Households want clean windows without standing on a sill or a ladder. We need a corded window cleaning robot that one person can place on upright glass and leave to work. It wets and wipes the pane, on framed and frameless windows, and stays up if the mains fails.

A brand will sell it online at about 170 euros, one unit to a parcel. Units that fall, leak or arrive broken come back at our expense, and returned units must be repairable with a screwdriver. The cloth must come off by hand for washing.

The maker is a household appliance moulder. Its moulds open straight and may have side slides, but no unscrewing cores. Assembly and wiring are done by hand, so a misplaced plug must not burn anything.

| Need | Target or limit |
|---|---|
| Yearly volume | 60,000 |
| Factory cost | 45 euros |
| Footprint | at most 260 x 260 mm |
| Height over the handle | at most 100 mm |
| Mass without lead, safety rope and water | at most 1.5 kg |
| Supply (existing adapter) | 24 V, 72 W, 5.5 x 2.1 mm plug |
| Holding on without mains | 20 minutes |
| Drives unpowered on upright glass | must not slide down |
| Cleaning rate | 1 m² in 4 minutes |
| Water carried | at least 50 ml, wetting ahead in both directions |
| Unwiped strip along a frame | at most 10 mm |
| Overhang when stopping at a bare edge | at most 25 mm |
| Pull on the handle | 80 N |
| Catch load on the 4 m safety rope | 760 N |
| Parcel drop | 0.8 m, no damage |
| Any battery | certified to UN 38.3 |

# The design

**Staying up and moving**

The hard case is climbing upright, wet glass. I budget 1.35 kg for the robot and 0.07 kg for water, so the weight is 1.42 × 9.81 = 13.9 N. I allow 5.6 N for cloth drag and the lead, which makes 19.5 N to pull.

Two spinning pads could do the wiping and the driving, but a wet cloth would then have to provide the grip. I separate the jobs: two rubber tracks drive, and one cloth wipes. A vacuum pump needs a tight seal, which a cloth on dirty glass is not. A fan tolerates the leak.

The suction chamber measures 100.6 × 190.6 mm inside its skirt, 190 cm² after the corner radii. At 3 kPa it pulls with 57 N. A 66 mm impeller at 19,500 rpm has a tip speed of 67 m/s, and 0.55 × 1.2 × 67² gives about 3 kPa. The 50 W brushless motor is rated at 19 mN m at that speed. Rim stress is about 1,500 × 67² = 6.7 MPa, so impeller and shroud are moulded in PBT-GF30 and welded together.

If the cloth plate were fixed, cloth thickness would decide how much of the 57 N reaches the tracks. So the plate floats 1.5 mm each way on four springs. Each has a rate of 0.30 N/mm and is compressed 5.3 mm, so together they take 6.4 N. A thin EPDM lip on the plate slides in the chassis skirt and keeps the chamber closed. The edge feelers take another 3.1 N, which leaves 47 N on the belts. Climbing then needs a friction of 19.5 / 47 = 0.41. That leaves little margin on wet glass. The belts' wet grip must be measured, and tread or rubber improved until it clears this safely, since the adapter has hardly any power left for more suction.

**The track drive**

Each belt pulls 9.75 N. At the full 22.3 mm radius over the belt that is 0.22 N m. A spur train would let the weight turn it backwards and would need a brake, so I use a worm. The ratio has to be near 180 for a cheap 7,000 rpm brushed motor. One worm wheel of 180 teeth at module 0.5 would have a 45 mm radius on an axle 22 mm above the glass. I therefore use a 45-tooth wheel followed by a 4:1 planetary stage on the same axis.

The motor gives 4.5 mN m × 180 × 0.34 = 0.28 N m, against the 0.22 needed. At 5,800 rpm the belt runs at 70 mm/s. At the 0.6 N m peak the worm pushes with 0.6 / 4 / 0.01125 = 13 N. A 683 ball bearing at its tip takes that, so the motor doesn't. If all 24 N on one track sat on the idler, its 3 mm axle would see 24 × 26 / 4 / 2.65 = 59 MPa. With the belt's pull of some 30 N across it that becomes 94, and the stainless steel yields near 200.

The worm is turned brass. Wheels, carrier and cases are acetal, and the planets are PA6. The worm wheel's teeth are helical and can't leave a straight-pull mould, so the blank is moulded and the teeth are hobbed. No moulded part has a thread, so none needs an unscrewing core. The belts are EPDM, compression moulded round polyester cord.

The second track is the same module turned half a turn, not a mirror image. A mirrored pair would need three more moulds for the cases and cover alone. Tanks and sprays follow the same rule, which puts one nozzle in each leading face.

**Edges, frames and corners**

Infrared feelers have to see clear glass through spray. A pressure sensor reacts only once the cloth has lost its seal. I put a sprung plunger in each corner, 106 mm from both centre lines, with a switch that opens after 1.4 mm of its 2.4 mm drop. At that point its axis is 2.5 mm past the edge. A tenth of a second at 70 mm/s adds 7 mm, and the outline lies 9 mm further out, so the overhang is 18.5 mm. The suction recess is still well inside the pane, because it starts 42 mm behind the plungers.

A free roller round each plunger runs along window frames. The rollers set the outline at 230 × 230 mm.

**Water, power and rope**

Each ABS tank holds about 36 ml. Filled to 80%, the pair carries 58 ml. A felt and a wick feed an ultrasonic mesh disc whichever way up the robot hangs, so no pump is needed.

For mains failure I buy a finished four-cell pack, 14.8 V and 0.6 Ah, instead of welding cells here. The tracks stop and the fan is held to 1.7 A: 1.7 A × 1/3 h = 0.57 Ah. The pack sits between foam pads squeezed from 3 to 2.2 mm, so that it has no free play between the floor and the shell's ribs in a parcel drop.

The rope's knot bears on a steel washer let into a ribbed collar of the shell. The washer's 56 mm² seat sees 760 / 56 = 14 MPa in ABS.

The handle is a leather strap. A rigid bridge would keep its full height in the box, so one end of the strap slides 10 mm to lower the arch. An 80 N lift draws the strap into a V at about 27°, with 87 N in it. Across the two 5 mm holes at the button end that is 87 / 51 mm² = 1.7 MPa. The other end governs: behind its single post 3.2 mm of leather sees 87 / (2 × 3.2 × 3.5) = 3.9 MPa in shear.

**Wiring, assembly and repair**

The lead is clamped to the chassis, so that a tug is taken there and not by its plug. Supply, fan, battery, motors, sprays, edge switches and speaker each have their own connector, by series or by number of ways. Swapping the two motor plugs would upset the steering but burn nothing. The fan's damp air passes the boards, so they need a coat of varnish.

The chassis is PC-ABS and carries everything. A small reflective sensor that looks at the glass goes in first, on a foam gasket and under a clip with two screws. Then come track modules, corner units, fan, tanks, battery, speaker and board. The shell is plugged in, lowered and held by eight screws from below. The plate follows on its springs, then hook tapes and cloth. For repair, the cloth and four stick-on covers come off, then the plate, then the case screws. The covers have to be replaced each time.

**Check against the brief**

- Footprint: met, 230 × 230 mm of the 260 allowed.
- Height: met, 88 mm of 100 with the strap raised. The arch is 14 mm longer than its span and the slide takes up only 10, so the strap never lies quite flat.
- Mass: to be weighed. The budget is 1.35 kg, but the larger pack asked for below weighs about 68 × 1.4 / 0.6 = 159 g instead of 68, which makes 1.44 kg, or 14.8 N with water. Climbing then asks (14.8 + 5.6) / 47 = 0.43.
- Supply: met for voltage and plug, but the current is to be measured. Fan 2.1 A, tracks 0.4, charging 0.29 and the rest about 0.14 make 2.9 A of the 3 A, which is close for an estimate. If it comes out higher, the charger must pause whenever the tracks run. With both tracks at their 0.3 A limits while charging, it would touch 3.1 A. So the controller pauses the charger whenever the tracks draw more than 0.4 A together, which leaves 2.8 A.
- Twenty minutes without mains: missed once the pack has aged. A new, full one leaves 0.03 Ah, or 0.09 A, for controller and sensors, which isn't shown to be enough. Suction falls to 1.8 kPa, or 34 N, of which 25 N reach the belts. If the cloth holds nothing, hanging still asks a friction of 13.9 / 25 = 0.56, more than climbing does on mains. This is my weakest point on wet glass. The pack must let the fan keep its 3 kPa, which asks about 14.8 / 47 = 0.31 with the added weight. That takes 50 / 14.8 / 3 = 1.13 Ah, or 1.4 Ah with a fifth lost to age, and fuse, switch, diode, wires and plugs for 50 / 11.5 = 4.3 A as it runs down, instead of the present 3 A. Such a pack is 2.3 times as big, so its place has to be worked out too, what the controller adds, and whether the fan, which is wound for 14.8 V, still gives 3 kPa at 11.5 V.
- No sliding with drives off: to be tested, because the fan shakes the worm. Its pitch diameter is 8 mm, so its slope is 0.5 / 8 = 0.063 against a greased friction of 0.08 / cos 20° = 0.085. At 6 mm the slope would be 0.083, which only just locks, for a sixth more torque. At 9 mm it would lock more surely still, but the right motor's case would touch the button's wires, which now run just over it.
- Cleaning rate: to be tested. With half the cloth overlapping, 70 mm/s × 0.11 m covers 1 m² in 130 s, before turns.
- Water: met for the amount, 58 ml against 50. There is a spray at each end, but it leaves parallel to the glass, so the wetting is to be tested, and the sprays tilted toward the pane if it stays dry. Welds, plugs and disc seals are to be tested for leaks.
- Strip along a frame: met along the sides, 6.5 mm of the 10 at worst, counted to the pile. Missed in the window's corners, where a patch of some 28 mm stays unwiped, which is the price of the corner rollers. Can the buyer accept corners finished by hand?
- Edge overhang: to be tested, 18.5 mm calculated.
- Handle and rope: to be tested. The washer's seat is comfortable, at 14 MPa where ABS yields near 40. But the rope pulls outside the line through the two nearest case screws, so these two may together carry somewhat more than the 760 N. Their pull-out from the ABS must be worked out, and bosses added if it falls short.
- Parcel drop: to be tested, once the packaging is designed, which isn't in the model yet.
- UN 38.3: to be confirmed by the pack's certificate.
- Repair: met for the screwed units. Tanks and corner units are welded, so they are replaced whole. Speaker and glass sensor would be lost to a screwdriver if they were glued in. So the sensor has its screwed clip, and the speaker stands in grooves, held down by a foam pad under the shell.
- Washing: met, the cloth peels off.
- Misplaced plug: missed. Only like loads share a connector, but a short plug might be forced into a longer socket of the same series. Supply, fan, battery, glass sensor and button board must each get a series of its own. That takes four more series, which have to be chosen so that none fits another and all find room on the board. The battery's and the fan's must also carry the larger pack's 4.3 A.
- Yearly volume: to be tested. Moulding suits 60,000, but the hand assembly isn't timed yet.
- Factory cost: not costed, so parts and assembly must be priced against the 45 euros before release. Half-turn modules, brushed track motors, a ring gear moulded into its case and one main screw size serve it.

**Changes still to be drawn**

The larger pack with its wiring, the four further plug series and the packaging are not in the model that follows. Wet grip, pack, plugs, the case screws' hold against the rope, the factory cost and the buyer's answer on the corners hold up its release.

design.py (build123d, millimetres) builds the pieces and their assembly, and ends with product, the parts list, where each made piece names the folder of its shop programs. Its other words: bodies: what moves as one, the first standing still; joins: how the copies of a body hold; joints: a tree, each at 0 in the pose drawn; holds_by: the pair that keeps a setting, or hand, or load; lifted: off the floor for this move; stops: copies that meet at the end of a range; couples: gears, screws, belts and cables; followers: pushed along until they touch; rolls: how it runs on the floor; springs: their two ends; cables: drawn only; order: each copy with the way it comes from, and how far; show: about six seconds of the product at work; along: threaded on before the wire is fixed; planet: wheels on a carrier; slings: cloth or cord fast to two bodies; bends: pressed aside as the other moves; in_place: wound, tied or threaded where it sits; limbs: a latch, tab or flap that bends as part of its piece; carries: the load of its use; yearly: how many are made in a year; spec: the ratings, loads, sizes and flows of such a product; drives: what moves each axis; tools: tool points with their payload; tolerances: datums, sizes and fits that matter, by piece. Part 1 of 3:

FILE: design.py
"""Corded window cleaning robot: a suction fan, two worm-driven tracks, a floating cloth plate, two sprays and four edge sensors."""
import math

from build123d import *


# ---- General. The glass is z = 0, the strap runs along x and the robot travels along y
DRAFT, RIB_DRAFT, SHUT_OFF = 1, 0.5, 4  # degrees; the last where the halves of a mould slide on each other
WALL, ROOF, THIN, RIB = 2.2, 2.6, 1.6, 1.3
SCREW, SCREW_L, PILOT, CLEAR, BOSS = 2.9, 9.5, 2.4, 3.3, 6  # ISO 7049 ST2.9
SMALL, SMALL_L, LONG_L, SMALL_PILOT, SMALL_CLEAR, SMALL_BOSS = 2.2, 6.5, 13, 1.85, 2.5, 5  # ISO 7049 ST2.2
BEAD, MELT_WELL = (0.8, 0.6), (1.1, 0.24)  # energy director of the ultrasonic welds, and the well that it stands in: width and height
ADD, CUT = Mode.ADD, Mode.SUBTRACT

# ---- Top shell
SHELL_W, SHELL_R, SHELL_EDGE, SHELL_DRAFT = 222, 6, 2.5, 2
SHELL_Z, TOP_Z, PLATEAU_Z = 16.5, 54, 59
RING_R, PLATEAU_R, RING_STEP = 102, 86, 0.4
NOTCH, NOTCH_Z, FOOT_BEVEL = 92.9, 20.4, 10
SHELL_INSIDE_R = 2.5  # leaves room for the heads of the plungers' rods
VENT_X, VENTS, VENT_PITCH, VENT_W, VENT_H = -51.5, 10, 3.5, 2.4, 2
GRID_Y, GRID_Z, GRID_PITCH, GRID_COUNT, GRID_SLOT = 76, 35, (4, 3.2), (8, 4), (2.8, 1)
NOZZLE_X, NOZZLE_Z, NOZZLE_D, NOZZLE_THROAT, NOZZLE_DEPTH, NOZZLE_FLANGE = 43, 36.5, 24, 5.6, 5.9, (26, 1.2)
FILLER, FILLER_HOLE, PLUG_SINK = (84, -84), 15, 0.5
LEAD_AT, ROPE_AT, LEAD_D, ROPE_D = (-84, -87.5), (-95, -87.5), 4, 4.4
ROPE_SEAT_Z, ROPE_COLLAR, ROPE_RIB, ROPE_RIB_Z, ROPE_WASHER, KNOT_D = 45.4, 12.4, 1.8, 42.5, (10, 5.3, 1), 11  # ISO 7089 M5 over the knot
KNOT_Z = ROPE_SEAT_Z - ROPE_WASHER[2]
CASE_SCREWS = [(s * x, s * y) for s in (1, -1) for x, y in ((101, 57), (101, -57), (74, 101), (-18, 101))]
CASE_JOINT_Z = 41
STRAP_RIB_Y = 24

# ---- Strap, caps and button
CAP_L, CAP_W, CAP_H, CAP_R, CAP_EDGE, MOUTH_H = 26, 28.5, 8.5, 10, 1.4, 6
BUTTON_CAP_X, SLIDE_CAP_X, SLIDE_TRAVEL = 60, -48.5, 10
BUTTON_X, BUTTON_D, BUTTON_T, BUTTON_TRAVEL = 72.5, 14, 2.2, 0.25
BUTTON_PLAY = 0.4  # under the cap, so that no tolerance holds the switch down
BUTTON_Z = PLATEAU_Z + CAP_H - THIN - BUTTON_PLAY
CAP_SCREWS = [(64.3, 6.6), (64.3, -6.6)]
SLIDE_POSTS = (6.5, 16)  # from the mouth of the sliding cap
SLIDER_Z = PLATEAU_Z - ROOF - 0.2
STRAP_W, STRAP_T, STRAP_RISE, STRAP_SLOPE, STRAP_KNEE = 24.5, 3.5, 25, 40, 7
STRAP_Z = PLATEAU_Z + STRAP_T / 2
STRAP_MID, STRAP_HALF = (BUTTON_CAP_X + SLIDE_CAP_X) / 2, (BUTTON_CAP_X - SLIDE_CAP_X) / 2 + 1
STRAP_ENDS = (SLIDE_CAP_X - 12.8 - STRAP_MID, 70.4 - STRAP_MID)
SLOPE = math.radians(STRAP_SLOPE)
STRAP_LEG = (STRAP_RISE - STRAP_HALF * math.tan(SLOPE / 2)) / math.tan(SLOPE / 2)
STRAP_CROWN = (STRAP_HALF - STRAP_LEG * math.cos(SLOPE)) / math.sin(SLOPE) - STRAP_KNEE
STITCH_Y, STITCH_PITCH, CROSS_ROW = 10.3, 4, 3
KEY_BOARD, KEY_BOARD_X, KEY_BOARD_Z, KEY_BOARD_T = (29, 24), 74.5, 52.2, 1.2
KEY_WIRES_X, KEY_WIRES_Z, KEY_WIRE, FORK_X = 85, 49.5, 0.8, 42
TACT_W, TACT_H, TACT_BODY, TACT_KNOB, TACT_SPAN = 6, 4.3, 3.5, 3.5, 9  # PTS645 key switch
TACT_Z = KEY_BOARD_Z + KEY_BOARD_T
PLUG_D, PLUG_T, TAIL_W, TAIL_END, TETHER_X, TAB_W, TAB_END = 22.5, 1.8, 11.5, 24.5, 19.5, 9.5, 15
PEG_D, BARB, BARB_LEAD, PULL_STEM = 3, (4.2, 0.6), 30, (2.2, 6)  # the tether's peg, its barb with land and lead-in, and the stem that pulls it through
PLUG_FOLD = 14  # where the tail bends when the plug is opened

# ---- Cloth plate and cloth
PLATE, PLATE_Z, PLATE_RIM_Z, PLATE_NOTCH = (223, 227), 4.5, 10.5, 95.8
PLATE_TOP = PLATE_Z + WALL
FLOAT = 1.5  # travel of the plate each way
RECESS, RECESS_R, RECESS_Z = (77, 128), 10, 8
GRILLE_D, GRILLE_Z, GRILLE_HOLE, DIMPLE_D = 68, 5.5, 2.5, 18
LABEL_Y, LABEL, SEAM = 49, (71, 23), (0.9, 0.2)
GRILLE_RINGS = [(12 + 4.8 * k, 12 + 6 * k) for k in range(5)]
TRACK_X, SLOT = 84, (22, 94)
EYE_AT, EYE = (-22, -57), (12, 6.5)
EYE_BODY, EYE_Z, WINDOW_Z = (13, 7.5, 4.5), 13.2, 9
EYE_GASKET_T, EYE_GASKET_FITTED, EYE_CLIP_T, EYE_CLIP_SPAN = 0.8, 0.5, 2, 20  # the sensor's back is then level with the deck, under its clip
EYE_SCREWS = [(EYE_AT[0] + s * EYE_CLIP_SPAN / 2, EYE_AT[1]) for s in (1, -1)]
POCKET_AT, POCKET, ANCHOR_D, ANCHOR_L, ANCHOR_Z = (84, -68.5), (12, 8.4), 2.5, 16, 8.5
POSTS = [(x, y) for x in (60, -60) for y in (73, -73)]  # under the screw covers
WELL_D, WELL_TOP, POST_Z, WASHER_D, WASHER_T = 13, 14.5, 11.4, 9, 0.8
TAPE_T, TAPE_SINK, TAPE_W = 1, 0.5, 15
SIDE_TAPE_X, SIDE_TAPE_L, END_TAPE_Y, END_TAPE_L = 60, 124, 93.3, 127
PATCH = [(102, 51.5), (102, 88), (93.5, 92.5), (89, 100.8), (65.2, 100.8), (65.2, 85.8), (78.5, 85.8), (84, 79), (92, 74.5), (92, 62), (69, 62), (69, 51.5)]
COVER_Y = (62.8, 84.8)
CLOTH, CLOTH_T, HEM = (228, 223), 4, 3
CLOTH_NOTCH, CLOTH_HOLE = (70.5, 49), (82, 132)
CLOTH_CORNER = [(CLOTH[0] / 2, 90), (103, 94.5), (93, 103), (92, CLOTH[1] / 2)]
SEAL, SEAL_R, SEAL_LEAN, SEAL_LIP_Z, SEAL_RIB_Z = (95, 185), 12, 42, 11.2, 14
SKIRT_GAP, SKIRT_Z, SEAL_BITE, SEAL_WALL, SEAL_LIP = 2.8, 8.8, 0.4, 0.9, 0.5

# ---- Chassis
CHASSIS_W, FLOOR_Z, RIM_Z, CORNER_CUT = 216.6, 16, 23, 93
DECK_Z = FLOOR_Z + WALL
SPRING_SEAT_Z, TOWER_BORE = 20.2, 7
PLATE_SPRING = dict(wire=0.5, outer=9, active_coils=3, free_length=11, fitted_length=SPRING_SEAT_Z - WELL_TOP)
INLET_D = 29
BATTERY_AT, BATTERY, PAD, PAD_T, PAD_FITTED = (18, 72.5), (52, 31, 20), (44, 24), 3, 2.2
BATTERY_Z = DECK_Z + PAD_FITTED
BOARD_AT, BOARD, BOARD_Z, BOARD_T = (-22, -71), (92, 48), 30, 1.6
BOARD_SCREWS = [(-53, -51), (-64, -91), (20, -51), (12, -91)]
CLAMP_AT, CLAMP_SPAN, CLAMP_Z, CLAMP_T = (-79, -66), 13, 34, 3.5
SPEAKER_AT, SPEAKER_D, SPEAKER_H, SPEAKER_RIM, SPEAKER_MAGNET, SPEAKER_PADS = (-105.6, 73, 35), 20, 4, (1.6, 1), 10, 6.2
SPEAKER_PAD = (3, 10, 8)  # squeezed to 6.4 between the shell and the speaker's rim
TAP_AT, TAP_Z = (31, -56), 27

# ---- Corner units, about the plunger's axis with the corner toward +x, +y
CORNER = 106
ROLLER_D, ROLLER_Z, ROLLER_TOP = 18, 3, 11.1
COLLAR_D, COLLAR_Z, BRACKET_Z, BRACKET_TOP = 16.4, 11.3, 13, 20.2
BRACKET_IN, BRACKET_OUT = 12.6, 4.6
BRACKET_SCREWS, EAR_W, EAR_TOP, EAR_SCREW_L = [(-17, -4), (-4, -25)], 8, DECK_Z + 3.5, 9.5
SLEEVE_D, SLEEVE_FLANGE, SPIGOT_D, SPIGOT_STEP, SPIGOT_SEAT, SPIGOT_TIGHT, SLEEVE_ROOF = 12.4, 13.4, 6, 0.25, 2.8, 0.04, 10
SHEAR_JOINT = (0.25, 2.2)  # of the sleeve's ultrasonic weld: interference a side, and depth
TIP_D, TIP_NOSE, TIP_SLOPE, TIP_SEAT = 10, 2.6, 45, 3.8
DROP, LIFT = 2.4, 1.5  # plunger travel below and above the glass; the lift leaves room for the corner to sink under suction and weight
ROD_D, ROD_Z, ROD_HEAD, ROD_HEAD_T = 2.5, 2, 3.4, 1
ROD_TOP = BRACKET_TOP + DROP + ROD_HEAD_T
EDGE_SPRING = dict(wire=0.4, outer=6.7, active_coils=5.5, free_length=11, fitted_length=SLEEVE_ROOF - TIP_SEAT)
SWITCH, SWITCH_FOOT, SWITCH_PITCH, SWITCH_HOLE, SWITCH_LEGS = (12.5, 6.5, 4), 1.5, 6.5, 2, (5.08, 3.5)  # detector switch
LEVER_HINGE, LEVER_L, LEVER_W, LEVER_T = (2, 5.3), 14, 3.2, 0.3
LEVER_REST, LEVER_HELD, LEVER_STOP = 20, 8.5, 1.5  # slopes of the lever
STAKE_PIN, STAKE_HEAD = 1.9, (3, 0.6)
SWITCH_AT = (0.9, 0.5 - LEVER_L - LEVER_HINGE[0], ROD_TOP + LEVER_HINGE[1] + LEVER_L * math.sin(math.radians(LEVER_HELD)) + LEVER_T / 2)

# ---- Track modules: origin on the drive axle in the middle of the belt, x toward the idler, y up, z inboard
BELT_W, BELT_PITCH, BELT_BACK, BELT_TOOTH, TREAD = 17, 5, 2, 1.2, (0.8, 0.4)
DRIVE_TEETH, IDLER_TEETH, BELT_SPAN = 26, 20, 57.1  # T5 profile, 46 teeth in the belt; the span is that of the free belt
BELT_STRETCH = 0.3  # takes up the wheels' play on their axles, and tightens the cord to 10 N
WHEEL_SPAN = BELT_SPAN + BELT_STRETCH
CORD, CORD_D, CORD_W = 0.42, 0.35, 14  # the cord's middle above the wheel's tips, which is the pitch line; its layer's thickness and width
DRIVE_R, IDLER_R = (n * BELT_PITCH / 2 / math.pi - CORD for n in (DRIVE_TEETH, IDLER_TEETH))
IDLER_AT = (WHEEL_SPAN, IDLER_R - DRIVE_R)
RIM_MIDDLE = BELT_TOOTH + 1.2  # under the wheel's tips
AXLE_Y, AXLE_Z = 27.3, DRIVE_R + BELT_BACK
WHEEL_HALF, SIDE_IN, SIDE_OUT, SIDE_LAP = 8.6, 8.9, 10.5, 1.1
GUARD_GAP, GUARD_WALL = 0.8, 1.6  # hood over the belt
AXLE_D, AXLE_BORE, AXLE_END, DRIVE_AXLE_L, IDLER_AXLE_L, AXLE_BOSS = 3, 3.2, 13, 45, 26, 7
MODULE, SUN_TEETH, PLANET_TEETH, WORM_WHEEL_TEETH, PLANETS, BACKLASH = 0.5, 15, 15, 45, 3, 0.05
RING_TEETH = SUN_TEETH + 2 * PLANET_TEETH
STAGE = 1 + RING_TEETH / SUN_TEETH
ORBIT = MODULE * (SUN_TEETH + PLANET_TEETH) / 2
SQUARE, JOURNAL_D, CARRIER_D, PLANET_PIN = 7, 10, 20, 3
CARRIER_Z, PLANET_Z, CAP_Z, WORM_WHEEL_Z = (10.8, 12.8), (13, 18.4), (18.6, 20.4), (21, 27)
SPLIT_Z, CUP_R, CHAMBER_R, WORM_ROOM, CASE_WALL = 24, 13.8, 12.2, 10, 1.8
WORM_D, WORM_L, WORM_CUT, WORM_HUB, WORM_END, WORM_TIP = 8, 16.5, 10, 4.6, -5, 0.4
WORM_Y, WORM_LEAD, WORM_ROOT = (MODULE * WORM_WHEEL_TEETH + WORM_D) / 2, math.pi * MODULE, WORM_D - 2.5 * MODULE
WORM_SLOPE = math.degrees(math.atan(MODULE / WORM_D))
WORM_START = WORM_END + WORM_L - 4.25 * WORM_LEAD  # of the groove, so that a crest faces the wheel under its axis
MOTOR_X, MOTOR_D, MOTOR_FLATS, MOTOR_L, MOTOR_NOSE, MOTOR_SHAFT, MOTOR_SHAFT_L, MOTOR_TABS = 14.5, 24.2, 18.3, 38, 8, 2.3, 15, (8, 3.5)
WORM_BORE, WORM_SEAT, WORM_DRILL, KNURL = MOTOR_SHAFT, 11.9, (2.1, 13), (2.35, 9.5, 13.5)  # the shaft's knurl: across, from, to
WORM_NECK, BEARING, BEARING_WALL = (4, 3), (3, 7, 3), 2  # 683 ball bearing at the worm's tip, with C3 play
WORM_JOURNAL = BEARING[0] + 0.005  # press fit, m6: it takes the worm's thrust toward the motor
BEARING_X = WORM_END - WORM_NECK[1]
COVER_SCREWS = [(-15.6, 6), (21, 0.4), (47, 0.4), (2, 24.5)]
SIDE_SCREWS = [(31, 6), (31, -10.5)]
LUGS, LUG_Z, LUG_T, LUG_W = [(-23.5, 17.5), (66, 17.5), (42, -17)], 24, 2.5, 8  # x and z of each; height of their seats

# ---- Fan
GASKET, GASKET_T, HOOD_Z, HOOD_R, HOOD_TOP = (70, 80), 3, 20.25, 39, 34.4
HOOD_INLET, HOOD_FLOOR, FAN_EAR_R, FAN_WALL = 27, 21.6, 45, 1.8
FAN_SCREWS = [(FAN_EAR_R * math.cos(math.radians(a)), FAN_EAR_R * math.sin(math.radians(a))) for a in (90, 210, 330)]
IMPELLER_D, IMPELLER_EYE, IMPELLER_Z, BLADE_H, BLADES, BLADE_T, DISC_T = 66, 31.5, 23.7, 6, 9, 1.2, 1.4
BLADE_GROOVE = (1.15, 0.3)
TRIM_RINGS, TRIM_RING = (31.5, 7.5), (2, 0.8)  # radii, width and height; the inner ring takes the gate
VANES, VANE_Z = 12, 22.5
FAN_MOTOR_D, FAN_MOTOR_H, FAN_MOTOR_NOSE, FAN_SHAFT, FAN_SHAFT_L, FAN_MOTOR_PCD = 42, 17, 13, 4, 14.5, 29
FAN_COLLAR, FAN_NUT, FAN_THREAD = (6, 2), (7, 2), 4.5  # ISO 4035 M4, left hand, so that the impeller's drag tightens it
FAN_MOTOR_Z = HOOD_TOP + FAN_WALL
HUB_Z = FAN_MOTOR_Z - FAN_SHAFT_L + FAN_NUT[1] + 1
HUB_D, HUB_BORE, HUB_L, HUB_GROOVE = 6.5, FAN_SHAFT + 0.02, IMPELLER_Z + BLADE_H + DISC_T - HUB_Z, (5.5, 1.5)

# ---- Tanks and sprays; the tank's origin is the middle of its lower rim
TANK_AT, TANK, TANK_R, TANK_Z, LID_T = (62.75, -85), (69.5, 27, 24.9), 4, 24.6, 2
NECK_GASKET = (22, 3)
TANK_SCREWS, TANK_RESTS = [(38, -66.5), (80, -66.5)], [(36, -93), (84, -88)]
NECK_D, SOCKET_D, SOCKET_Y, SOCKET_L = 11, 20, -98.6, 4.2
HOLDER_T, HOLDER_FITTED, HOLDER_LIP, GUARD_T, DISC_D, MESH_T = 4, 3.4, 7.2, 1, 16, 0.8
WICK_D, WICK_L, FELT, BREATHER = 8, 24.5, (60, 21, 3), (7, 0.3)

# ---- Sockets on the main board, from its middle: kind, ways, x, y
HOUSINGS = {"XH": (2.5, 4.9, 5.75, 7), "PH": (2, 3.9, 4.5, 6), "ZH": (1.5, 3, 3.5, 4.5), "PicoBlade": (1.25, 2.95, 3.2, 4.2), "SH": (1, 3, 2.9, 4.25)}  # pitch, length over the end pins, width, height
SOCKETS = {"supply": ("XH", 2, -39.5, 8), "left motor": ("PH", 2, -22, 19.5), "spray 2": ("ZH", 2, 41, 3.5), "battery": ("XH", 3, -3, 19),
           "fan": ("XH", 4, 10.5, 19), "eye": ("PH", 3, 23.5, 19.5), "right motor": ("PH", 2, 33.5, 19.5),
           "edge 3": ("PicoBlade", 2, -34.5, -19.5), "edge 2": ("PicoBlade", 2, -28.5, -19.5), "edge 1": ("PicoBlade", 2, -22.5, -19.5), "edge 4": ("PicoBlade", 2, -16.5, -19.5),
           "keys": ("PH", 6, -5, -19.5), "spray 1": ("ZH", 2, 41, -13), "speaker": ("SH", 2, -40.5, 19)}
PRESSURE_AT, PLUG_PROUD = (28, -1), 2
JACK_AT, JACK_D, JACK_L, HOOK_AT = (-215, -80), 11, 32, (-170, -136)


# ================================================================ features

def drafted(z0, z1, mode=ADD, draft=DRAFT, sketch=None):
    """Extrudes the sketch just drawn from z0 to z1, narrowing on the way."""
    solid = extrude(sketch, amount=abs(z1 - z0), taper=draft, mode=Mode.PRIVATE)
    add(Pos(0, 0, z0) * (solid if z1 > z0 else solid.mirror(Plane.XY)), mode=mode)


def posts(spots, d, z0, z1, mode=ADD, draft=RIB_DRAFT):
    """Round bosses or cored holes from z0 to z1, d across at z1 and wider at z0."""
    high = abs(z1 - z0)
    radii = (d / 2 + high * math.tan(math.radians(draft)), d / 2)
    with Locations(*[(x, y, (z0 + z1) / 2) for x, y in spots]):
        if draft:
            Cone(*(radii if z1 > z0 else radii[::-1]), high, mode=mode)
        else:
            Cylinder(d / 2, high, mode=mode)


def holes(spots, d, z0, z1):
    posts(spots, d, z0, z1, CUT, 0)


def cored(spots, d, mouth, floor):
    """Holes left by drafted core pins, d across at the mouth."""
    posts(spots, d - 2 * abs(floor - mouth) * math.tan(math.radians(RIB_DRAFT)), mouth, floor, CUT)


def axle_bore(z0, z1):
    """A running bore, left by two pins that meet in its middle."""
    for mouth in (z0, z1):
        posts(MIDDLE, AXLE_BORE, mouth, (z0 + z1) / 2, CUT)


def block(xs, ys, zs, mode=ADD):
    with Locations(tuple(sum(v) / 2 for v in (xs, ys, zs))):
        Box(*(abs(b - a) for a, b in (xs, ys, zs)), mode=mode)


def span(xs, ys, mode=ADD, radius=0):
    """A rectangle of the open sketch, by its edges."""
    size = [abs(b - a) for a, b in (xs, ys)]
    with Locations((sum(xs) / 2, sum(ys) / 2)):
        RectangleRounded(*size, radius, mode=mode) if radius else Rectangle(*size, mode=mode)


def turned(profile, mode=ADD):
    """Revolves a profile of (r, z) about z."""
    with BuildSketch(Plane.XZ) as section:
        Polygon(*profile, align=None)
    revolve(section.sketch, Axis.Z, mode=mode)


def energy_director(seam, z, up=1):
    """A ridge along seam(width), as moulded: the weld melts it into its well, and leaves the face flat."""
    floor = z - up * MELT_WELL[1]
    extrude(Pos(0, 0, z) * seam(MELT_WELL[0]), MELT_WELL[1], dir=(0, 0, -up), mode=CUT)
    drafted(floor, floor + up * BEAD[1], draft=30, sketch=seam(BEAD[0]))


def polar(r, degrees):
    return r * math.cos(math.radians(degrees)), r * math.sin(math.radians(degrees))


def opposite(spots):
    """The spots, and their twins half a turn about the robot's middle."""
    return [(s * x, s * y) for s in (1, -1) for x, y in spots]


def around(centre, size):
    return centre - size / 2, centre + size / 2


MIDDLE = [(0, 0)]
QUADRANTS = [(1, 1), (-1, 1), (-1, -1), (1, -1)]


# ================================================================ shell, strap and plugs

def plug_outline(gap=0.0):
    with BuildSketch() as outline:
        Circle(PLUG_D / 2 + gap)
        with Locations((TAIL_END / 2, 0)):
            SlotOverall(TAIL_END + 2 * gap, TAIL_W + 2 * gap)
        fillet([v for v in outline.vertices() if 0 < v.X < PLUG_D / 2 and abs(v.Y) > 1], 12 - gap)
    return outline.sketch


FILLERS = [Rot(0, 0, a) * Pos(*FILLER, TOP_Z - PLUG_SINK) * Rot(0, 0, -45) for a in (0, 180)]
SPRAYS = [Rot(0, 0, a) * Pos(NOZZLE_X, SOCKET_Y, NOZZLE_Z) * Rot(90, 0, 0) for a in (0, 180)]
NOZZLES = [Rot(0, 0, a) * Pos(NOZZLE_X, (NOZZLE_Z - SHELL_Z) * math.tan(math.radians(SHELL_DRAFT)) - SHELL_W / 2, NOZZLE_Z) * Rot(90 - SHELL_DRAFT, 0, 0) for a in (0, 180)]


def notch_outline():
    with BuildSketch() as notches:
        for sx, sy in QUADRANTS:
            span((sx * NOTCH, sx * SHELL_W), (sy * NOTCH, sy * SHELL_W))
    return notches.sketch


def wall_webs(width, wall):
    """From each of the case's screws to the wall beside it."""
    with BuildSketch() as webs:
        for x, y in CASE_SCREWS:
            span(*(((x, math.copysign(wall, x)), around(y, width)) if abs(x) > abs(y) else (around(x, width), (y, math.copysign(wall, y)))))
    return webs.sketch


def make_shell():
    half, ceiling = SHELL_W / 2, TOP_Z - ROOF
    lean = (NOTCH_Z - SHELL_Z) * math.tan(math.radians(SHELL_DRAFT))
    with BuildPart() as shell:
        for z, draft in ((SHELL_Z, FOOT_BEVEL), (TOP_Z, SHELL_DRAFT)):
            with BuildSketch():
                RectangleRounded(SHELL_W - 2 * lean, SHELL_W - 2 * lean, SHELL_R - lean)
            drafted(NOTCH_Z, z, draft=draft)
        fillet(shell.edges().group_by(Axis.Z)[-1], SHELL_EDGE)
        turned([(0, ceiling), (RING_R, ceiling), (RING_R, TOP_Z + RING_STEP), (PLATEAU_R, PLATEAU_Z - RING_STEP), (PLATEAU_R, PLATEAU_Z), (0, PLATEAU_Z)])
        with BuildSketch():
            RectangleRounded(SHELL_W - 2 * WALL, SHELL_W - 2 * WALL, SHELL_INSIDE_R)
        drafted(SHELL_Z, ceiling, CUT, SHELL_DRAFT)
        turned([(0, ceiling), (RING_R, ceiling), (PLATEAU_R - RING_STEP, PLATEAU_Z - ROOF), (0, PLATEAU_Z - ROOF)], CUT)
        # Notches for the corner brackets, and the air outlets
        drafted(SHELL_Z, NOTCH_Z, CUT, SHUT_OFF, notch_outline())
        with Locations((VENT_X, -half, SHELL_Z)), GridLocations(VENT_PITCH, 0, VENTS, 1):
            Box(VENT_W, 3 * WALL, 2 * VENT_H, mode=CUT)
        with BuildSketch(Plane.YZ.offset(-half)):
            staggered = [(GRID_Y + s * GRID_PITCH[0] / 4, GRID_Z + s * GRID_PITCH[1] / 2) for s in (1, -1)]
            with Locations(*staggered), GridLocations(GRID_PITCH[0], 2 * GRID_PITCH[1], GRID_COUNT[0], GRID_COUNT[1] // 2):
                Rectangle(*GRID_SLOT)
        extrude(amount=2 * WALL, mode=CUT)
        with Locations(*SPRAYS):
            holes(MIDDLE, NOZZLE_D + 0.4, 5, 15)
        # Seats of the filler plugs, with holes for the tank's neck and the tether
        for place in FILLERS:
            extrude(place * plug_outline(0.3), PLUG_SINK + 0.2, mode=CUT)
            with Locations(place):
                holes(MIDDLE, FILLER_HOLE, -ROOF, 1)
                holes([(TETHER_X, 0)], PEG_D, -ROOF, 1)
        # Anchor of the rope: a collar, ribbed to both walls and both screws of its corner
        posts([ROPE_AT], ROPE_COLLAR, ceiling + 0.5, KNOT_Z)
        with BuildSketch():
            for x, y in ((2.3 - half, ROPE_AT[1]), (ROPE_AT[0], 2.3 - half), *sorted(CASE_SCREWS, key=lambda spot: math.dist(spot, ROPE_AT))[:2]):
                SlotCenterPoint(((x + ROPE_AT[0]) / 2, (y + ROPE_AT[1]) / 2), (x, y), ROPE_RIB)
        drafted(ceiling + 0.5, ROPE_RIB_Z, draft=RIB_DRAFT)
        posts([ROPE_AT], KNOT_D + 0.5, ROPE_RIB_Z, KNOT_Z, CUT)
        holes([ROPE_AT], ROPE_WASHER[0] - 0.06, KNOT_Z, ROPE_SEAT_Z)
        # Way out for lead and rope
        with BuildSketch(Plane.XY.offset(TOP_Z)):
            with Locations(((LEAD_AT[0] + ROPE_AT[0]) / 2, LEAD_AT[1])):
                SlotCenterToCenter(LEAD_AT[0] - ROPE_AT[0], 11.5)
        extrude(amount=-0.6, mode=CUT)
        holes([LEAD_AT], 7.8, ceiling - 1, TOP_Z)
        for z, inward in ((TOP_Z - 0.6, -0.5), (ceiling, 0.5)):  # no edge to chafe on
            posts([LEAD_AT], 7.8, z, z + inward, CUT, 45)
        throat = ROPE_WASHER[1] / 2
        with BuildSketch(Plane.XZ.offset(-ROPE_AT[1])):  # a bell mouth for the rope to bend over
            with BuildLine():
                mouth = RadiusArc((ROPE_AT[0] + throat + 0.2, ceiling - 2), (ROPE_AT[0] + 4.8, TOP_Z - 0.6), 5.5)
                Polyline(mouth @ 1, (ROPE_AT[0], TOP_Z - 0.6), (ROPE_AT[0], ROPE_SEAT_Z), (ROPE_AT[0] + throat, ROPE_SEAT_Z), mouth @ 0)
            make_face()
        revolve(axis=Axis((*ROPE_AT, 0), (0, 0, 1)), mode=CUT)
        # Slot for the sliding cap; opening and bosses under the button cap
        with BuildSketch(Plane.XY.offset(PLATEAU_Z)):
            SlotCenterPoint((SLIDE_CAP_X - (sum(SLIDE_POSTS) + SLIDE_TRAVEL) / 2, 0), (SLIDE_CAP_X - SLIDE_POSTS[0], 0), BOSS + 0.5)
            span((BUTTON_X - 4.5, BUTTON_X + 9.5), (-8.5, 8.5), radius=4)
        extrude(amount=-ROOF - 1, mode=CUT)
        posts(CAP_SCREWS, SMALL_BOSS + 0.4, PLATEAU_Z - 1, TACT_Z)
        holes(CAP_SCREWS, SMALL_CLEAR, TACT_Z, PLATEAU_Z)
        # Screw bosses tied to the wall, ribs under the strap and over the battery
        posts(CASE_SCREWS, BOSS, ceiling + 0.5, CASE_JOINT_Z)
        with BuildSketch():
            add(wall_webs(RIB, half - 2.5))
        drafted(ceiling + 0.5, CASE_JOINT_Z + 2, draft=RIB_DRAFT)
        cored(CASE_SCREWS, PILOT, CASE_JOINT_Z, ceiling)
        with BuildSketch():
            with GridLocations(0, 2 * STRAP_RIB_Y, 1, 2):
                Rectangle(2 * PLATEAU_R - 10, RIB)
        drafted(PLATEAU_Z - 1, ceiling + 1.5, draft=RIB_DRAFT)
        with BuildSketch(), Locations((FORK_X, -STRAP_RIB_Y)):  # fork that keeps the key wires' slack away from the tracks
            Rectangle(7, RIB + 0.4)
        drafted(PLATEAU_Z - 1, KEY_WIRES_Z - 2, draft=RIB_DRAFT)
        with BuildSketch(Plane.XZ.offset(STRAP_RIB_Y)), Locations((FORK_X, KEY_WIRES_Z)):
            slot = [(1.3, -2), (0.55, -0.7), (0.5, SOCKETS["keys"][1] * KEY_WIRE)]
            Polygon(*slot, *[(-x, z) for x, z in slot[::-1]], align=None)
        extrude(amount=RIB, both=True, mode=CUT)
        with BuildSketch():
            with Locations(BATTERY_AT), GridLocations(12, 0, 3, 1):
                Rectangle(RIB + 0.2, PAD[1] - 4)
        drafted(PLATEAU_Z - 1.8, BATTERY_Z + BATTERY[2] + PAD_FITTED, draft=RIB_DRAFT)
    return shell.part


def cap_outline(inset=0.0):
    with BuildSketch() as outline:
        span((inset, CAP_L - inset), around(0, CAP_W - 2 * inset))
        fillet(outline.vertices().group_by(Axis.X)[-1], CAP_R - inset)
        if not inset:
            fillet(outline.vertices().group_by(Axis.X)[0], CAP_EDGE + 0.4)
    return outline.sketch


def cap_blank():
    """Origin under the middle of the mouth that the strap leaves by."""
    with BuildPart() as cap:
        with BuildSketch():
            add(cap_outline())
        drafted(0, CAP_H)
        fillet(cap.edges().group_by(Axis.Z)[-1], CAP_EDGE)
        with BuildSketch():
            add(cap_outline(THIN))
        drafted(0, CAP_H - THIN, CUT)
        with BuildSketch():
            span((-1, THIN + 1), around(0, CAP_W - 2 * THIN))
        drafted(0, MOUTH_H, CUT, SHUT_OFF)
    return cap.part


def strap_rib(x):
    """Bites the strap down onto the shell."""
    with BuildSketch() as rib:
        span(around(x, 1.1), around(0, CAP_W - 2 * THIN + 0.4))
    drafted(CAP_H - 1, STRAP_T - 0.2, draft=RIB_DRAFT, sketch=rib.sketch)


def make_button_cap():
    spots = [(x - BUTTON_CAP_X, y) for x, y in CAP_SCREWS]
    with BuildPart() as cap:
        add(cap_blank())
        posts(spots, SMALL_BOSS - 0.2, CAP_H - 1, 0)
        strap_rib(spots[0][0] - 0.6)
        cored(spots, SMALL_PILOT, 0, CAP_H - THIN)
        holes([(BUTTON_X - BUTTON_CAP_X, 0)], BUTTON_D + 0.4, CAP_H - 2, CAP_H)
    return cap.part


def make_sliding_cap():
    spots = [(x, 0) for x in SLIDE_POSTS]
    with BuildPart() as cap:
        add(cap_blank())
        posts(spots, BOSS, CAP_H - 1, SLIDER_Z - PLATEAU_Z)
        strap_rib(spots[0][0] - 0.6)
        cored(spots, PILOT, SLIDER_Z - PLATEAU_Z, CAP_H - THIN)
    return cap.part


def make_slider():
    """Keeps the sliding cap in its slot."""
    with BuildPart() as slider:
        with BuildSketch():
            span((0, CAP_L + 4), around(0, 16), radius=3)
        drafted(-WALL, 0)
        with BuildSketch(Plane.XZ):  # passes under the shell's slope
            Polygon((CAP_L, 0), (CAP_L + 4, -1.1), (CAP_L + 4, 0), align=None)
        extrude(amount=8, both=True, mode=CUT)
        holes([(x, 0) for x in SLIDE_POSTS], CLEAR, -WALL, 0)
    return slider.part


def make_button():
    with BuildPart() as button:
        posts(MIDDLE, BUTTON_D, 0, BUTTON_T, draft=0)
        chamfer(button.edges().group_by(Axis.Z)[-1], 0.4)
        with BuildSketch():  # the lamp shines through these slots
            Circle(4.6)
            Circle(3.5, mode=CUT)
            span((0, 5), (-2, 2), CUT)
            span((0.2, 5.2), (-0.55, 0.55))
        extrude(amount=BUTTON_T, mode=CUT)
    return button.part


def make_light_guide():
    """Carries the button, keeps it in the cap and presses the switch."""
    with BuildPart() as guide:
        posts(MIDDLE, BUTTON_D + 1.6, 0, -1.4, draft=0)
        holes(MIDDLE, 3, -0.5, 0)  # for the mark of the button's gate
        posts(MIDDLE, 3.4, -1, TACT_Z + TACT_H - BUTTON_Z)
    return guide.part


def strap_band(low, high, ends):
    """Side view of the layer that lies from low to high above the strap's middle."""
    with BuildSketch() as side:
        with BuildLine():
            for lift in (low, high):
                for s, end in zip((-1, 1), ends):
                    knee, crown = STRAP_KNEE - lift, STRAP_CROWN + lift
                    on_knee = [(s * (STRAP_HALF - knee * math.sin(a)), STRAP_KNEE - knee * math.cos(a)) for a in (0, SLOPE / 2, SLOPE)]
                    shoulder = (s * crown * math.sin(SLOPE), STRAP_RISE - STRAP_CROWN + crown * math.cos(SLOPE))
                    Line((end, lift), on_knee[0])
                    ThreePointArc(*on_knee)
                    Line(on_knee[2], shoulder)
                ThreePointArc(shoulder, (0, STRAP_RISE + lift), (-shoulder[0], shoulder[1]))
            for end in ends:
                Line((end, low), (end, high))
        make_face()
    return Plane.XZ * side.sketch


STRAP_HOLES = [(SLIDE_CAP_X - SLIDE_POSTS[0] - STRAP_MID, 0, BOSS + 0.2)] + [(x - STRAP_MID, y, SMALL_BOSS) for x, y in CAP_SCREWS]


def make_strap():
    with BuildPart() as strap:
        extrude(strap_band(-STRAP_T / 2, STRAP_T / 2, STRAP_ENDS), STRAP_W / 2, both=True)
        for x, y, d in STRAP_HOLES:
            holes([(x, y)], d, -STRAP_T, STRAP_T)
    return strap.part


def make_stitching():
    """One row of stitches on the strap; the thread sinks between them."""
    band = (STRAP_T / 2 - 0.1, STRAP_T / 2 + 0.25, (-STRAP_HALF - 0.1, STRAP_HALF + 0.1))
    with BuildPart() as sunk:
        with GridLocations(STITCH_PITCH, 0, int(2 * STRAP_HALF / STITCH_PITCH) + 1, 1):
            Box(1.2, 2, 4 * STRAP_RISE)
        extrude(strap_band(STRAP_T / 2 - 0.04, STRAP_T / 2 + 1, band[2]), 1, both=True, mode=Mode.INTERSECT)
    with BuildPart() as thread:
        extrude(strap_band(*band), 0.3, both=True)
        add(sunk.part, mode=CUT)
    return thread.part


def make_cross_stitching():
    """The row across the strap, by the button's cap."""
    with BuildPart() as thread:
        block(around(0, 0.6), around(0, 2 * STITCH_Y - 1.4), (-0.1, 0.25))
        with Locations((0, 0, 0.46)), GridLocations(0, STITCH_PITCH, 1, int(2 * STITCH_Y / STITCH_PITCH) - 1):
            Box(2, 1.2, 1, mode=CUT)
    return thread.part


def make_filler_plug():
    under = PLUG_SINK - ROOF
    nose = under - BARB[1] - (BARB[0] - PULL_STEM[0]) / 2 / math.tan(math.radians(BARB_LEAD))
    with BuildPart() as plug:
        extrude(plug_outline(), PLUG_T)
        fillet(plug.edges().group_by(Axis.Z)[-1], 0.7)
        with BuildSketch(Plane.XY.offset(PLUG_T - 0.5)):  # pull tab
            span((-TAB_END, -7), around(0, TAB_W), radius=2)
        extrude(amount=1.6)
        holes(MIDDLE, 11, PLUG_T - 0.4, PLUG_T)
        posts(MIDDLE, 9, PLUG_T - 0.5, PLUG_T - 0.1, draft=0)
        turned([(4, 0), (NECK_D / 2 + 0.25, 0), (NECK_D / 2 + 0.25, -5), (NECK_D / 2 - 0.4, -6), (4, -6)])  # stopper
        posts([(TETHER_X, 0)], PEG_D + 0.1, 0, under, draft=0)  # tether peg with its barb
        posts([(TETHER_X, 0)], BARB[0], under, under - BARB[1], draft=0)
        posts([(TETHER_X, 0)], PULL_STEM[0], under - BARB[1], nose, draft=BARB_LEAD)
        posts([(TETHER_X, 0)], PULL_STEM[0], nose, nose - PULL_STEM[1], draft=0)  # pulled from inside the shell; it hangs beside the tank
    return plug.part


# ================================================================ cloth plate

def plate_outline(inset=0.0):
    reach = 2 * (CORNER - PLATE_NOTCH + inset)
    with BuildSketch() as outline:
        Rectangle(*(v - 2 * inset for v in PLATE))
        for sx, sy in QUADRANTS:
            span((sx * (PLATE_NOTCH - inset), sx * PLATE[0]), (sy * (PLATE_NOTCH - inset), sy * PLATE[1]), CUT, reach / 2)
        fillet([v for v in outline.vertices() if max(abs(v.X), abs(v.Y)) > CORNER + 1], 1.5)
    return outline.sketch


def patch_outline(sx, sy):
    with BuildSketch() as outline:
        Polygon(*[(sx * x, sy * y) for x, y in PATCH], align=None)
        fillet([v for v in outline.vertices() if (round(abs(v.X), 1), round(abs(v.Y), 1)) in (PATCH[2], PATCH[7])], 10)
    return outline.sketch


def cover_outline():
    """About the screw that it hides."""
    low, high = (y - POSTS[0][1] for y in COVER_Y)
    with BuildSketch() as outline:
        span(around(0, TAPE_W), (low, high))
        fillet(outline.vertices().group_by(Axis.Y)[-1].sort_by(Axis.X)[-1], 8)
    return outline.sketch


COVERS = [Pos(x, y, PLATE_Z + TAPE_SINK / 2) * Rot(180 * (y < 0), 180 * (x < 0), 0) for x, y in POSTS]


def make_cloth_plate():
    back = RECESS_Z + WALL
    with BuildPart() as plate:
        with BuildSketch():
            add(plate_outline())
        drafted(PLATE_RIM_Z, PLATE_Z)
        fillet(plate.edges().group_by(Axis.Z)[0] + plate.edges().group_by(Axis.Z)[-1], 0.9)
        with BuildSketch():
            add(plate_outline(WALL))
        drafted(PLATE_RIM_Z, PLATE_TOP, CUT)
        # Rib that carries the seal, and stiffening ribs
        with BuildSketch():
            RectangleRounded(*SEAL, SEAL_R)
        drafted(PLATE_Z + 1, SEAL_RIB_Z)
        with BuildSketch():
            RectangleRounded(SEAL[0] - 2 * THIN, SEAL[1] - 2 * THIN, SEAL_R - THIN)
        drafted(SEAL_RIB_Z, PLATE_TOP, CUT)
        edge, well = CORNER - 4, POSTS[0][0]
        with BuildSketch(Plane.XY.offset(PLATE_TOP)):
            for s in (1, -1):
                span(around(s * edge, RIB), around(0, 2 * PLATE_NOTCH - 2))
                span(around(0, 2 * PLATE_NOTCH - 2), around(s * edge, RIB))
                for t in (1, -1):
                    for y in (57, 89):
                        span((t * well, t * edge), around(s * y, RIB))
                    span(around(t * well, RIB), (s * 50, s * edge))
                for x in (-24, 0, 24):
                    span(around(x, RIB), (s * RECESS[1] / 2, s * (SEAL[1] - THIN) / 2))
        extrude(amount=2.8)
        # Suction recess with its raised grille
        with BuildSketch():
            RectangleRounded(*(v + 2 * WALL for v in RECESS), RECESS_R + WALL)
        drafted(PLATE_Z + 1, back)
        with BuildSketch():
            RectangleRounded(*RECESS, RECESS_R)
        drafted(PLATE_Z, RECESS_Z, CUT, 10)
        posts(MIDDLE, GRILLE_D - 1.5, RECESS_Z, GRILLE_Z, draft=25)
        posts(MIDDLE, GRILLE_D - 3, back, GRILLE_Z + 2, CUT, 5)
        holes([polar(r, 360 * k / n) for r, n in GRILLE_RINGS for k in range(n)], GRILLE_HOLE, GRILLE_Z, back)
        posts(MIDDLE, DIMPLE_D - 1, GRILLE_Z, GRILLE_Z + 0.3, CUT, 60)
        with BuildSketch(Plane.XY.offset(RECESS_Z)), Locations((0, LABEL_Y)):  # seat of the rating label
            RectangleRounded(*LABEL, 5)
        extrude(amount=SEAM[1], mode=CUT)
        # Track slots with raised rims
        with BuildSketch(Plane.XY.offset(PLATE_Z)), GridLocations(2 * TRACK_X, 0, 2, 1):
            RectangleRounded(SLOT[0] + 3.6, SLOT[1] + 3.6, 2.8)
        extrude(amount=-0.7)
        with BuildSketch(), GridLocations(2 * TRACK_X, 0, 2, 1):
            RectangleRounded(*SLOT, 1)
        extrude(amount=PLATE_RIM_Z, mode=CUT)
        # Sunk seats for hook tapes and screw covers, in a shallow band that runs round them all
        with BuildSketch(Plane.XY.offset(PLATE_Z)) as seats:
            with GridLocations(2 * SIDE_TAPE_X, 0, 2, 1):
                Rectangle(TAPE_W, SIDE_TAPE_L)
            with GridLocations(0, 2 * END_TAPE_Y, 1, 2):
                Rectangle(END_TAPE_L, TAPE_W)
            add([patch_outline(*signs) for signs in QUADRANTS])
            add([Pos(0, 0, -place.position.Z) * place * cover_outline() for place in COVERS])
        extrude(seats.sketch, amount=TAPE_SINK, dir=(0, 0, 1), mode=CUT)
        with BuildSketch(Plane.XY.offset(PLATE_Z)):
            for face in seats.sketch_local.faces():
                add(offset(face, SEAM[0], kind=Kind.INTERSECTION, mode=Mode.PRIVATE))
        extrude(amount=SEAM[1], dir=(0, 0, 1), mode=CUT)
        # Wells that slide on the chassis' posts
        posts(POSTS, WELL_D, PLATE_Z + 1, WELL_TOP)
        posts(POSTS, WASHER_D + 0.8, PLATE_Z, POST_Z + FLOAT, CUT)
        holes(POSTS, BOSS + 0.6, POST_Z, WELL_TOP)
        # Window that the glass sensor looks through
        block(around(EYE_AT[0], EYE[0] + 3.3), around(EYE_AT[1], EYE[1] + 3.3), (WINDOW_Z, back), CUT)
        with BuildSketch(), Locations(EYE_AT):
            RectangleRounded(*EYE, 0.8)
        extrude(amount=WINDOW_Z, mode=CUT)
        # Pocket with two notches for the anchor pin
        with BuildSketch(), Locations(POCKET_AT):
            RectangleRounded(POCKET[0] + 2 * WALL, POCKET[1] + 2 * THIN, 1.5)
        drafted(PLATE_Z + 1, PLATE_RIM_Z)
        with BuildSketch(), Locations(POCKET_AT):
            RectangleRounded(*POCKET, 1)
        drafted(PLATE_Z, PLATE_RIM_Z, CUT, SHUT_OFF)
        with BuildSketch(Plane.YZ.offset(POCKET_AT[0])):
            SlotCenterPoint((POCKET_AT[1], PLATE_RIM_Z), (POCKET_AT[1], ANCHOR_Z), ANCHOR_D + 0.06)
        extrude(amount=ANCHOR_L / 2 + 1, both=True, mode=CUT)
    return plate.part


def make_tape(length):
    with BuildPart() as tape:
        with BuildSketch():
            RectangleRounded(length - 0.4, TAPE_W - 0.4, 0.5)
        extrude(amount=TAPE_T)
    return tape.part


def make_side_tape():
    return make_tape(SIDE_TAPE_L)


def make_end_tape():
    return make_tape(END_TAPE_L)


def make_left_patch():
    with BuildPart() as patch:
        with BuildSketch():
            add(patch_outline(1, 1))
        extrude(amount=TAPE_T)
    return patch.part


def make_right_patch():
    with BuildPart() as patch:
        add(make_left_patch().mirror(Plane.XZ))
    return patch.part


def make_screw_cover():
    with BuildPart() as cover:
        with BuildSketch():
            add(cover_outline())
            offset(amount=-0.2, kind=Kind.INTERSECTION)
        extrude(amount=TAPE_SINK / 2, both=True)
    return cover.part


def cloth_outline():
    quarter = [CLOTH_NOTCH, (CLOTH[0] / 2, CLOTH_NOTCH[1]), *CLOTH_CORNER]
    with BuildSketch() as outline:
        Polygon(*[(sx * x, sy * y) for sx, sy in QUADRANTS for x, y in quarter[::sx * sy]], align=None)
        fillet(outline.vertices(), HEM + 1.5)
    return outline.sketch


def make_cloth():
    with BuildPart() as cloth:
        with BuildSketch():
            add(cloth_outline())
            offset(amount=-HEM)
            RectangleRounded(*(v + 2 * HEM for v in CLOTH_HOLE), RECESS_R + 2 + HEM, mode=CUT)
        extrude(amount=CLOTH_T)
    return cloth.part


def make_outer_hem():
    with BuildPart() as hem:
        extrude(cloth_outline(), CLOTH_T)
        fillet(hem.edges().group_by(Axis.Z)[0] + hem.edges().group_by(Axis.Z)[-1], 1.4)
        with BuildSketch():
            add(cloth_outline())
            offset(amount=-HEM)
        extrude(amount=CLOTH_T, mode=CUT)
    return hem.part


def make_inner_hem():
    with BuildPart() as hem:
        with BuildSketch():
            RectangleRounded(*(v + 2 * HEM for v in CLOTH_HOLE), RECESS_R + 2 + HEM)
            RectangleRounded(*CLOTH_HOLE, RECESS_R + 2, mode=CUT)
        extrude(amount=CLOTH_T)
        fillet([e for f in hem.faces().filter_by(Plane.XY) for e in f.inner_wires()[0].edges()], 1.4)
    return hem.part


def seal_outline(grow):
    with BuildSketch() as outline:
        RectangleRounded(*(v + 2 * grow for v in SEAL), SEAL_R + grow)
    return outline.sketch


def make_chamber_seal():
    """A collar glued round the plate's rib, and a thin lip that slides in the chassis' skirt, where the air presses it home.
    It bears with 3 N in all, so that the springs (6 N) move the plate without grease."""
    tip, wall = SKIRT_GAP + SEAL_BITE, SEAL_WALL
    with BuildPart() as seal:
        drafted(SEAL_LIP_Z, SEAL_RIB_Z, ADD, SEAL_LEAN, seal_outline(tip))
        drafted(SEAL_LIP_Z, SEAL_RIB_Z, CUT, SEAL_LEAN, seal_outline(tip - SEAL_LIP / math.cos(math.radians(SEAL_LEAN))))
        drafted(PLATE_TOP, SEAL_RIB_Z, ADD, DRAFT, seal_outline(wall))
        drafted(PLATE_TOP, SEAL_RIB_Z, CUT, DRAFT, seal_outline(-0.1))
    return seal.part


def make_sensor_window():
    with BuildPart() as window:
        with BuildSketch():
            RectangleRounded(*(v + 3 for v in EYE), 0.5)
        extrude(amount=0.5)
    return window.part


def make_sensor_gasket(squeezed=True):
    """Seals the glass sensor to the ledge of its pocket. It is cut from 0.8 mm foam, and drawn as the clip squeezes it."""
    thick = EYE_GASKET_FITTED if squeezed else EYE_GASKET_T
    with BuildPart() as gasket:
        block(around(0, EYE_BODY[0]), around(0, EYE_BODY[1]), (0, thick))
        block(around(0, EYE_BODY[0] - 2), around(0, EYE_BODY[1] - 2), (0, thick), CUT)
    return gasket.part


def make_sensor_clip():
    """Open on one side, so that it passes the sensor's lead."""
    with BuildPart() as clip:
        with BuildSketch():
            SlotCenterToCenter(EYE_CLIP_SPAN, 8)
            span((-1.2, 1.2), (-1.2, 5), CUT)
        drafted(0, EYE_CLIP_T)
        holes([(s * EYE_CLIP_SPAN / 2, 0) for s in (1, -1)], SMALL_CLEAR, 0, EYE_CLIP_T)
    return clip.part


def make_glass_sensor():
    with BuildPart() as sensor:
        block(around(0, EYE_BODY[0]), around(0, EYE_BODY[1]), (0, EYE_BODY[2]))
        holes([(-2.8, 0), (2.8, 0)], 4.6, 0, 1.5)
        with Locations((0, 0, 2)), GridLocations(5.6, 0, 2, 1):
            Sphere(1.9)  # emitter and receiver
    return sensor.part

# ================================================================ chassis

DRIVES = [Rot(0, 0, a) * Plane((TRACK_X, AXLE_Y, AXLE_Z), x_dir=(0, -1, 0), z_dir=(-1, 0, 0)).location for a in (0, 180)]
CORNERS = [Rot(0, 0, a) * Pos(CORNER, CORNER) for a in (0, 90, 180, 270)]
DRIVE_SCREWS = opposite([(TRACK_X - z, AXLE_Y - x) for x, z in LUGS])
CORNER_SCREWS = [tuple((place * Pos(*spot)).position)[:2] for place in CORNERS for spot in BRACKET_SCREWS]
CLAMP_SCREWS = [(CLAMP_AT[0] + s * CLAMP_SPAN / 2, CLAMP_AT[1]) for s in (1, -1)]
TOWERS = [(CASE_SCREWS, TOWER_BORE, CASE_JOINT_Z, 2), (POSTS, PLATE_SPRING["outer"] + 1, SPRING_SEAT_Z + 2, 2)]  # spots, bore, top, roof
CHASSIS_RIBS = [((52, 57), (95, 57)), ((-95, 57), (-52, 57)), ((0, 49), (0, 56)), ((-52, 49), (-52, 107)), ((-52, 49), (0, 49)), ((-25, 49), (-25, 107)), ((52, 49), (52, 107)),
                ((0, 49), (52, 49)), ((-52, 93), (92, 93)), ((49, -107), (49, 49)), ((-49, -107), (-49, 49)), ((-49, -50), (49, -50)), ((-49, -74), (49, -74)), ((0, -107), (0, -50)), ((49, -57), (95, -57)),
                ((-88, -80), (-49, -80)), ((-88, -80), (-88, -57)), ((-95, -57), (-49, -57))]


def make_chassis():
    half = CHASSIS_W / 2
    with BuildPart() as chassis:
        with BuildSketch():
            Rectangle(CHASSIS_W, CHASSIS_W)
        drafted(FLOOR_Z, RIM_Z)
        with BuildSketch():
            Rectangle(CHASSIS_W - 2 * CASE_WALL, CHASSIS_W - 2 * CASE_WALL)
        drafted(RIM_Z, DECK_Z, CUT)
        with BuildSketch():
            for sx, sy in QUADRANTS:
                span((sx * CORNER_CUT, sx * CHASSIS_W), (sy * CORNER_CUT, sy * CHASSIS_W))
            span(around(VENT_X, VENTS * VENT_PITCH + 2), (-half + 4, -CHASSIS_W))  # way to the air outlets
        drafted(RIM_Z, FLOOR_Z, CUT)
        with BuildSketch(Plane.XY.offset(DECK_Z)):
            for a, b in CHASSIS_RIBS:
                span(*[(min(u, v) - RIB / 2, max(u, v) + RIB / 2) for u, v in zip(a, b)])
        extrude(amount=3)
        # Skirt round the suction chamber, with a lead-in for the seal
        drafted(FLOOR_Z, SKIRT_Z, sketch=seal_outline(SKIRT_GAP + THIN))
        drafted(SKIRT_Z, FLOOR_Z, CUT, RIB_DRAFT, seal_outline(SKIRT_GAP + 0.02))
        drafted(SKIRT_Z, SKIRT_Z + 0.8, CUT, 35, seal_outline(SKIRT_GAP + 0.5))
        # Battery pocket
        with BuildSketch(), Locations(BATTERY_AT):
            RectangleRounded(BATTERY[0] + 4.4, BATTERY[1] + 4.4, 3)
        drafted(DECK_Z, BATTERY_Z + 12, draft=RIB_DRAFT)
        with BuildSketch(), Locations(BATTERY_AT):
            RectangleRounded(BATTERY[0] + 1, BATTERY[1] + 1, 1.4)
        drafted(BATTERY_Z + 12, DECK_Z, CUT, RIB_DRAFT)
        # Cradle behind the shell's grid: a baffle, two grooves for the speaker's rim and a rest under it
        x, y, z = SPEAKER_AT
        rim, opening = SPEAKER_D / 2 + 0.1, SPEAKER_D - 2 * SPEAKER_RIM[0]
        with BuildSketch():
            span((x - 1.3, x + SPEAKER_RIM[1] + 1.5), around(y, 2 * (rim + RIB)))
        drafted(DECK_Z, z + 3, draft=RIB_DRAFT)
        for xs, wide, floor in (((x - 2, x + 4), opening + 0.2, z - opening / 2), ((x - 0.12, x + 4), opening + 0.2, DECK_Z), ((x - 0.12, x + SPEAKER_RIM[1] + 0.2), 2 * rim + 0.2, z - 8)):
            with BuildSketch():
                span(xs, around(y, wide))
            drafted(z + 3, floor, CUT, RIB_DRAFT)
        with BuildSketch():
            span((x - 0.5, x + 3), around(y, RIB))
        drafted(DECK_Z, z - SPEAKER_D / 2, draft=RIB_DRAFT)
        # Hollow towers for the shell's screws and the plate's springs
        with BuildSketch():
            add(wall_webs(TOWER_BORE, half - 1))
        drafted(DECK_Z, RIM_Z, draft=RIB_DRAFT)
        for spots, bore, top, roof in TOWERS:
            posts(spots, bore + 2 * THIN, DECK_Z, top)
            posts(spots, bore, FLOOR_Z, top - roof, CUT)
        posts(CASE_SCREWS, TOWER_BORE + 2, CASE_JOINT_Z, CASE_JOINT_Z + 1, draft=10)
        posts(CASE_SCREWS, BOSS + 0.4, CASE_JOINT_Z + 1, CASE_JOINT_Z, CUT, 20)
        holes(CASE_SCREWS, CLEAR, CASE_JOINT_Z - 2, CASE_JOINT_Z)
        posts(POSTS, BOSS, SPRING_SEAT_Z, POST_Z)
        cored(POSTS, PILOT, POST_Z, SPRING_SEAT_Z + 1)
        # Bosses for fan, drives, board, lead clamp, tanks and corner units
        for spots, top in ((FAN_SCREWS, HOOD_TOP - FAN_WALL), (DRIVE_SCREWS, LUG_Z), (BOARD_SCREWS, BOARD_Z), (CLAMP_SCREWS, CLAMP_Z)):
            posts(spots, BOSS, DECK_Z, top)
            cored(spots, PILOT, top, FLOOR_Z if top == LUG_Z else DECK_Z)
        with BuildSketch(), Locations(CLAMP_AT):  # saddle under the lead
            Rectangle(CLAMP_SPAN - BOSS + 2, 2)
        drafted(DECK_Z, CLAMP_Z - 0.8 * LEAD_D, draft=RIB_DRAFT)
        posts(opposite(TANK_SCREWS), SMALL_BOSS, DECK_Z, TANK_Z - LID_T)
        cored(opposite(TANK_SCREWS), SMALL_PILOT, TANK_Z - LID_T, DECK_Z - 0.8)
        posts(opposite(TANK_RESTS), 2.4, DECK_Z, TANK_Z - LID_T)
        posts(CORNER_SCREWS, SMALL_BOSS, FLOOR_Z, EAR_TOP - EAR_SCREW_L - 0.4)
        cored(CORNER_SCREWS, SMALL_PILOT, DECK_Z, EAR_TOP - EAR_SCREW_L - 0.4)
        # Pocket that the glass sensor is clamped into, airtight on its gasket, and blind bosses for its clip
        for grow, z0, z1, mode in ((2 * THIN, FLOOR_Z, EYE_Z - 1, ADD), (0.4, DECK_Z, EYE_Z, CUT), (-2, EYE_Z, EYE_Z - 1, CUT)):
            with BuildSketch(), Locations(EYE_AT):
                RectangleRounded(EYE_BODY[0] + grow, EYE_BODY[1] + grow, max(grow / 2, 0.2))
            drafted(z0, z1, mode)
        posts(EYE_SCREWS, SMALL_BOSS, FLOOR_Z, EYE_Z - 1)
        cored(EYE_SCREWS, SMALL_PILOT, DECK_Z, EYE_Z)
        # Ring that centres the fan's gasket, air inlet and pressure tap
        posts(MIDDLE, GASKET[0], DECK_Z, DECK_Z + 1, draft=0)
        holes(MIDDLE, GASKET[0] - 2 * RIB, DECK_Z, DECK_Z + 1)
        holes(MIDDLE, INLET_D, FLOOR_Z, DECK_Z)
        posts([TAP_AT], 3.2, DECK_Z, TAP_Z)
        cored([TAP_AT], 1.5, TAP_Z, FLOOR_Z)
        # Openings for the track modules
        with BuildSketch(Plane.XY.offset(FLOOR_Z)):
            for s in (1, -1):
                for xs, ys in ((around(TRACK_X, SLOT[0] + 0.4), (-49, 50.5)), (around(TRACK_X, 30.6), around(AXLE_Y - WHEEL_SPAN, 8.8)), ((52.5, TRACK_X), around(AXLE_Y, 2 * CUP_R + 2))):
                    span([s * x for x in xs], [s * y for y in ys], radius=1)
        extrude(amount=WALL, mode=CUT)
    return chassis.part


def make_lead_clamp():
    with BuildPart() as clamp:
        with BuildSketch():
            SlotCenterToCenter(CLAMP_SPAN, 7)
        drafted(0, CLAMP_T)
        holes([(s * CLAMP_SPAN / 2, 0) for s in (1, -1)], CLEAR, 0, CLAMP_T)
    return clamp.part


SPEAKER_PLACE = Plane(SPEAKER_AT, x_dir=(0, 1, 0), z_dir=(-1, 0, 0)).location


def make_speaker():
    """Its face is z = 0."""
    r, (rim, thick), cup = SPEAKER_D / 2, SPEAKER_RIM, SPEAKER_MAGNET / 2
    with BuildPart() as speaker:
        turned([(0, -SPEAKER_H), (cup, -SPEAKER_H), (cup, -2.5), (r - 2.3, -2.5), (r - 1.9, -thick), (r, -thick), (r, 0), (r - rim, 0), (r - rim, -0.3), (3.6, -1.2), (2, -0.5), (0, -0.3)])
        block((-1.9, 1.9), around(-SPEAKER_PADS, 1.7), (-2.5, -3.3))  # solder pads
    return speaker.part


def make_speaker_pad(squeezed=True):
    """Hangs from the shell's ceiling, and holds the speaker down in its grooves. It is cut as a plain block, and drawn with the speaker's rim pressed into it."""
    with BuildPart() as pad:
        block(around(0, SPEAKER_PAD[0]), around(0, SPEAKER_PAD[1]), (-SPEAKER_PAD[2], 0))
        if squeezed:
            with Locations(Location((-0.2, 0, SPEAKER_AT[2] - TOP_Z + ROOF), (0, 90, 0))):
                holes(MIDDLE, SPEAKER_D, 0, SPEAKER_RIM[1])
    return pad.part


def make_battery():
    with BuildPart() as pack:
        block(around(0, BATTERY[0]), around(0, BATTERY[1]), (0, BATTERY[2]))
        fillet(pack.edges(), 2)
    return pack.part


def make_battery_pad():
    with BuildPart() as pad:
        with BuildSketch():
            RectangleRounded(*PAD, 2)
        extrude(amount=PAD_T)
    return pad.part


# ================================================================ corner units

def spigot_profile(tight):
    """Two short seats, one at each end: the lower one guides, and the upper one is welded."""
    r = SPIGOT_D / 2 + tight
    return [(r + SPIGOT_STEP, COLLAR_Z), (r + SPIGOT_STEP, COLLAR_Z + SPIGOT_SEAT - 5 * tight), (r, BRACKET_TOP - SPIGOT_SEAT - 20 * tight)]
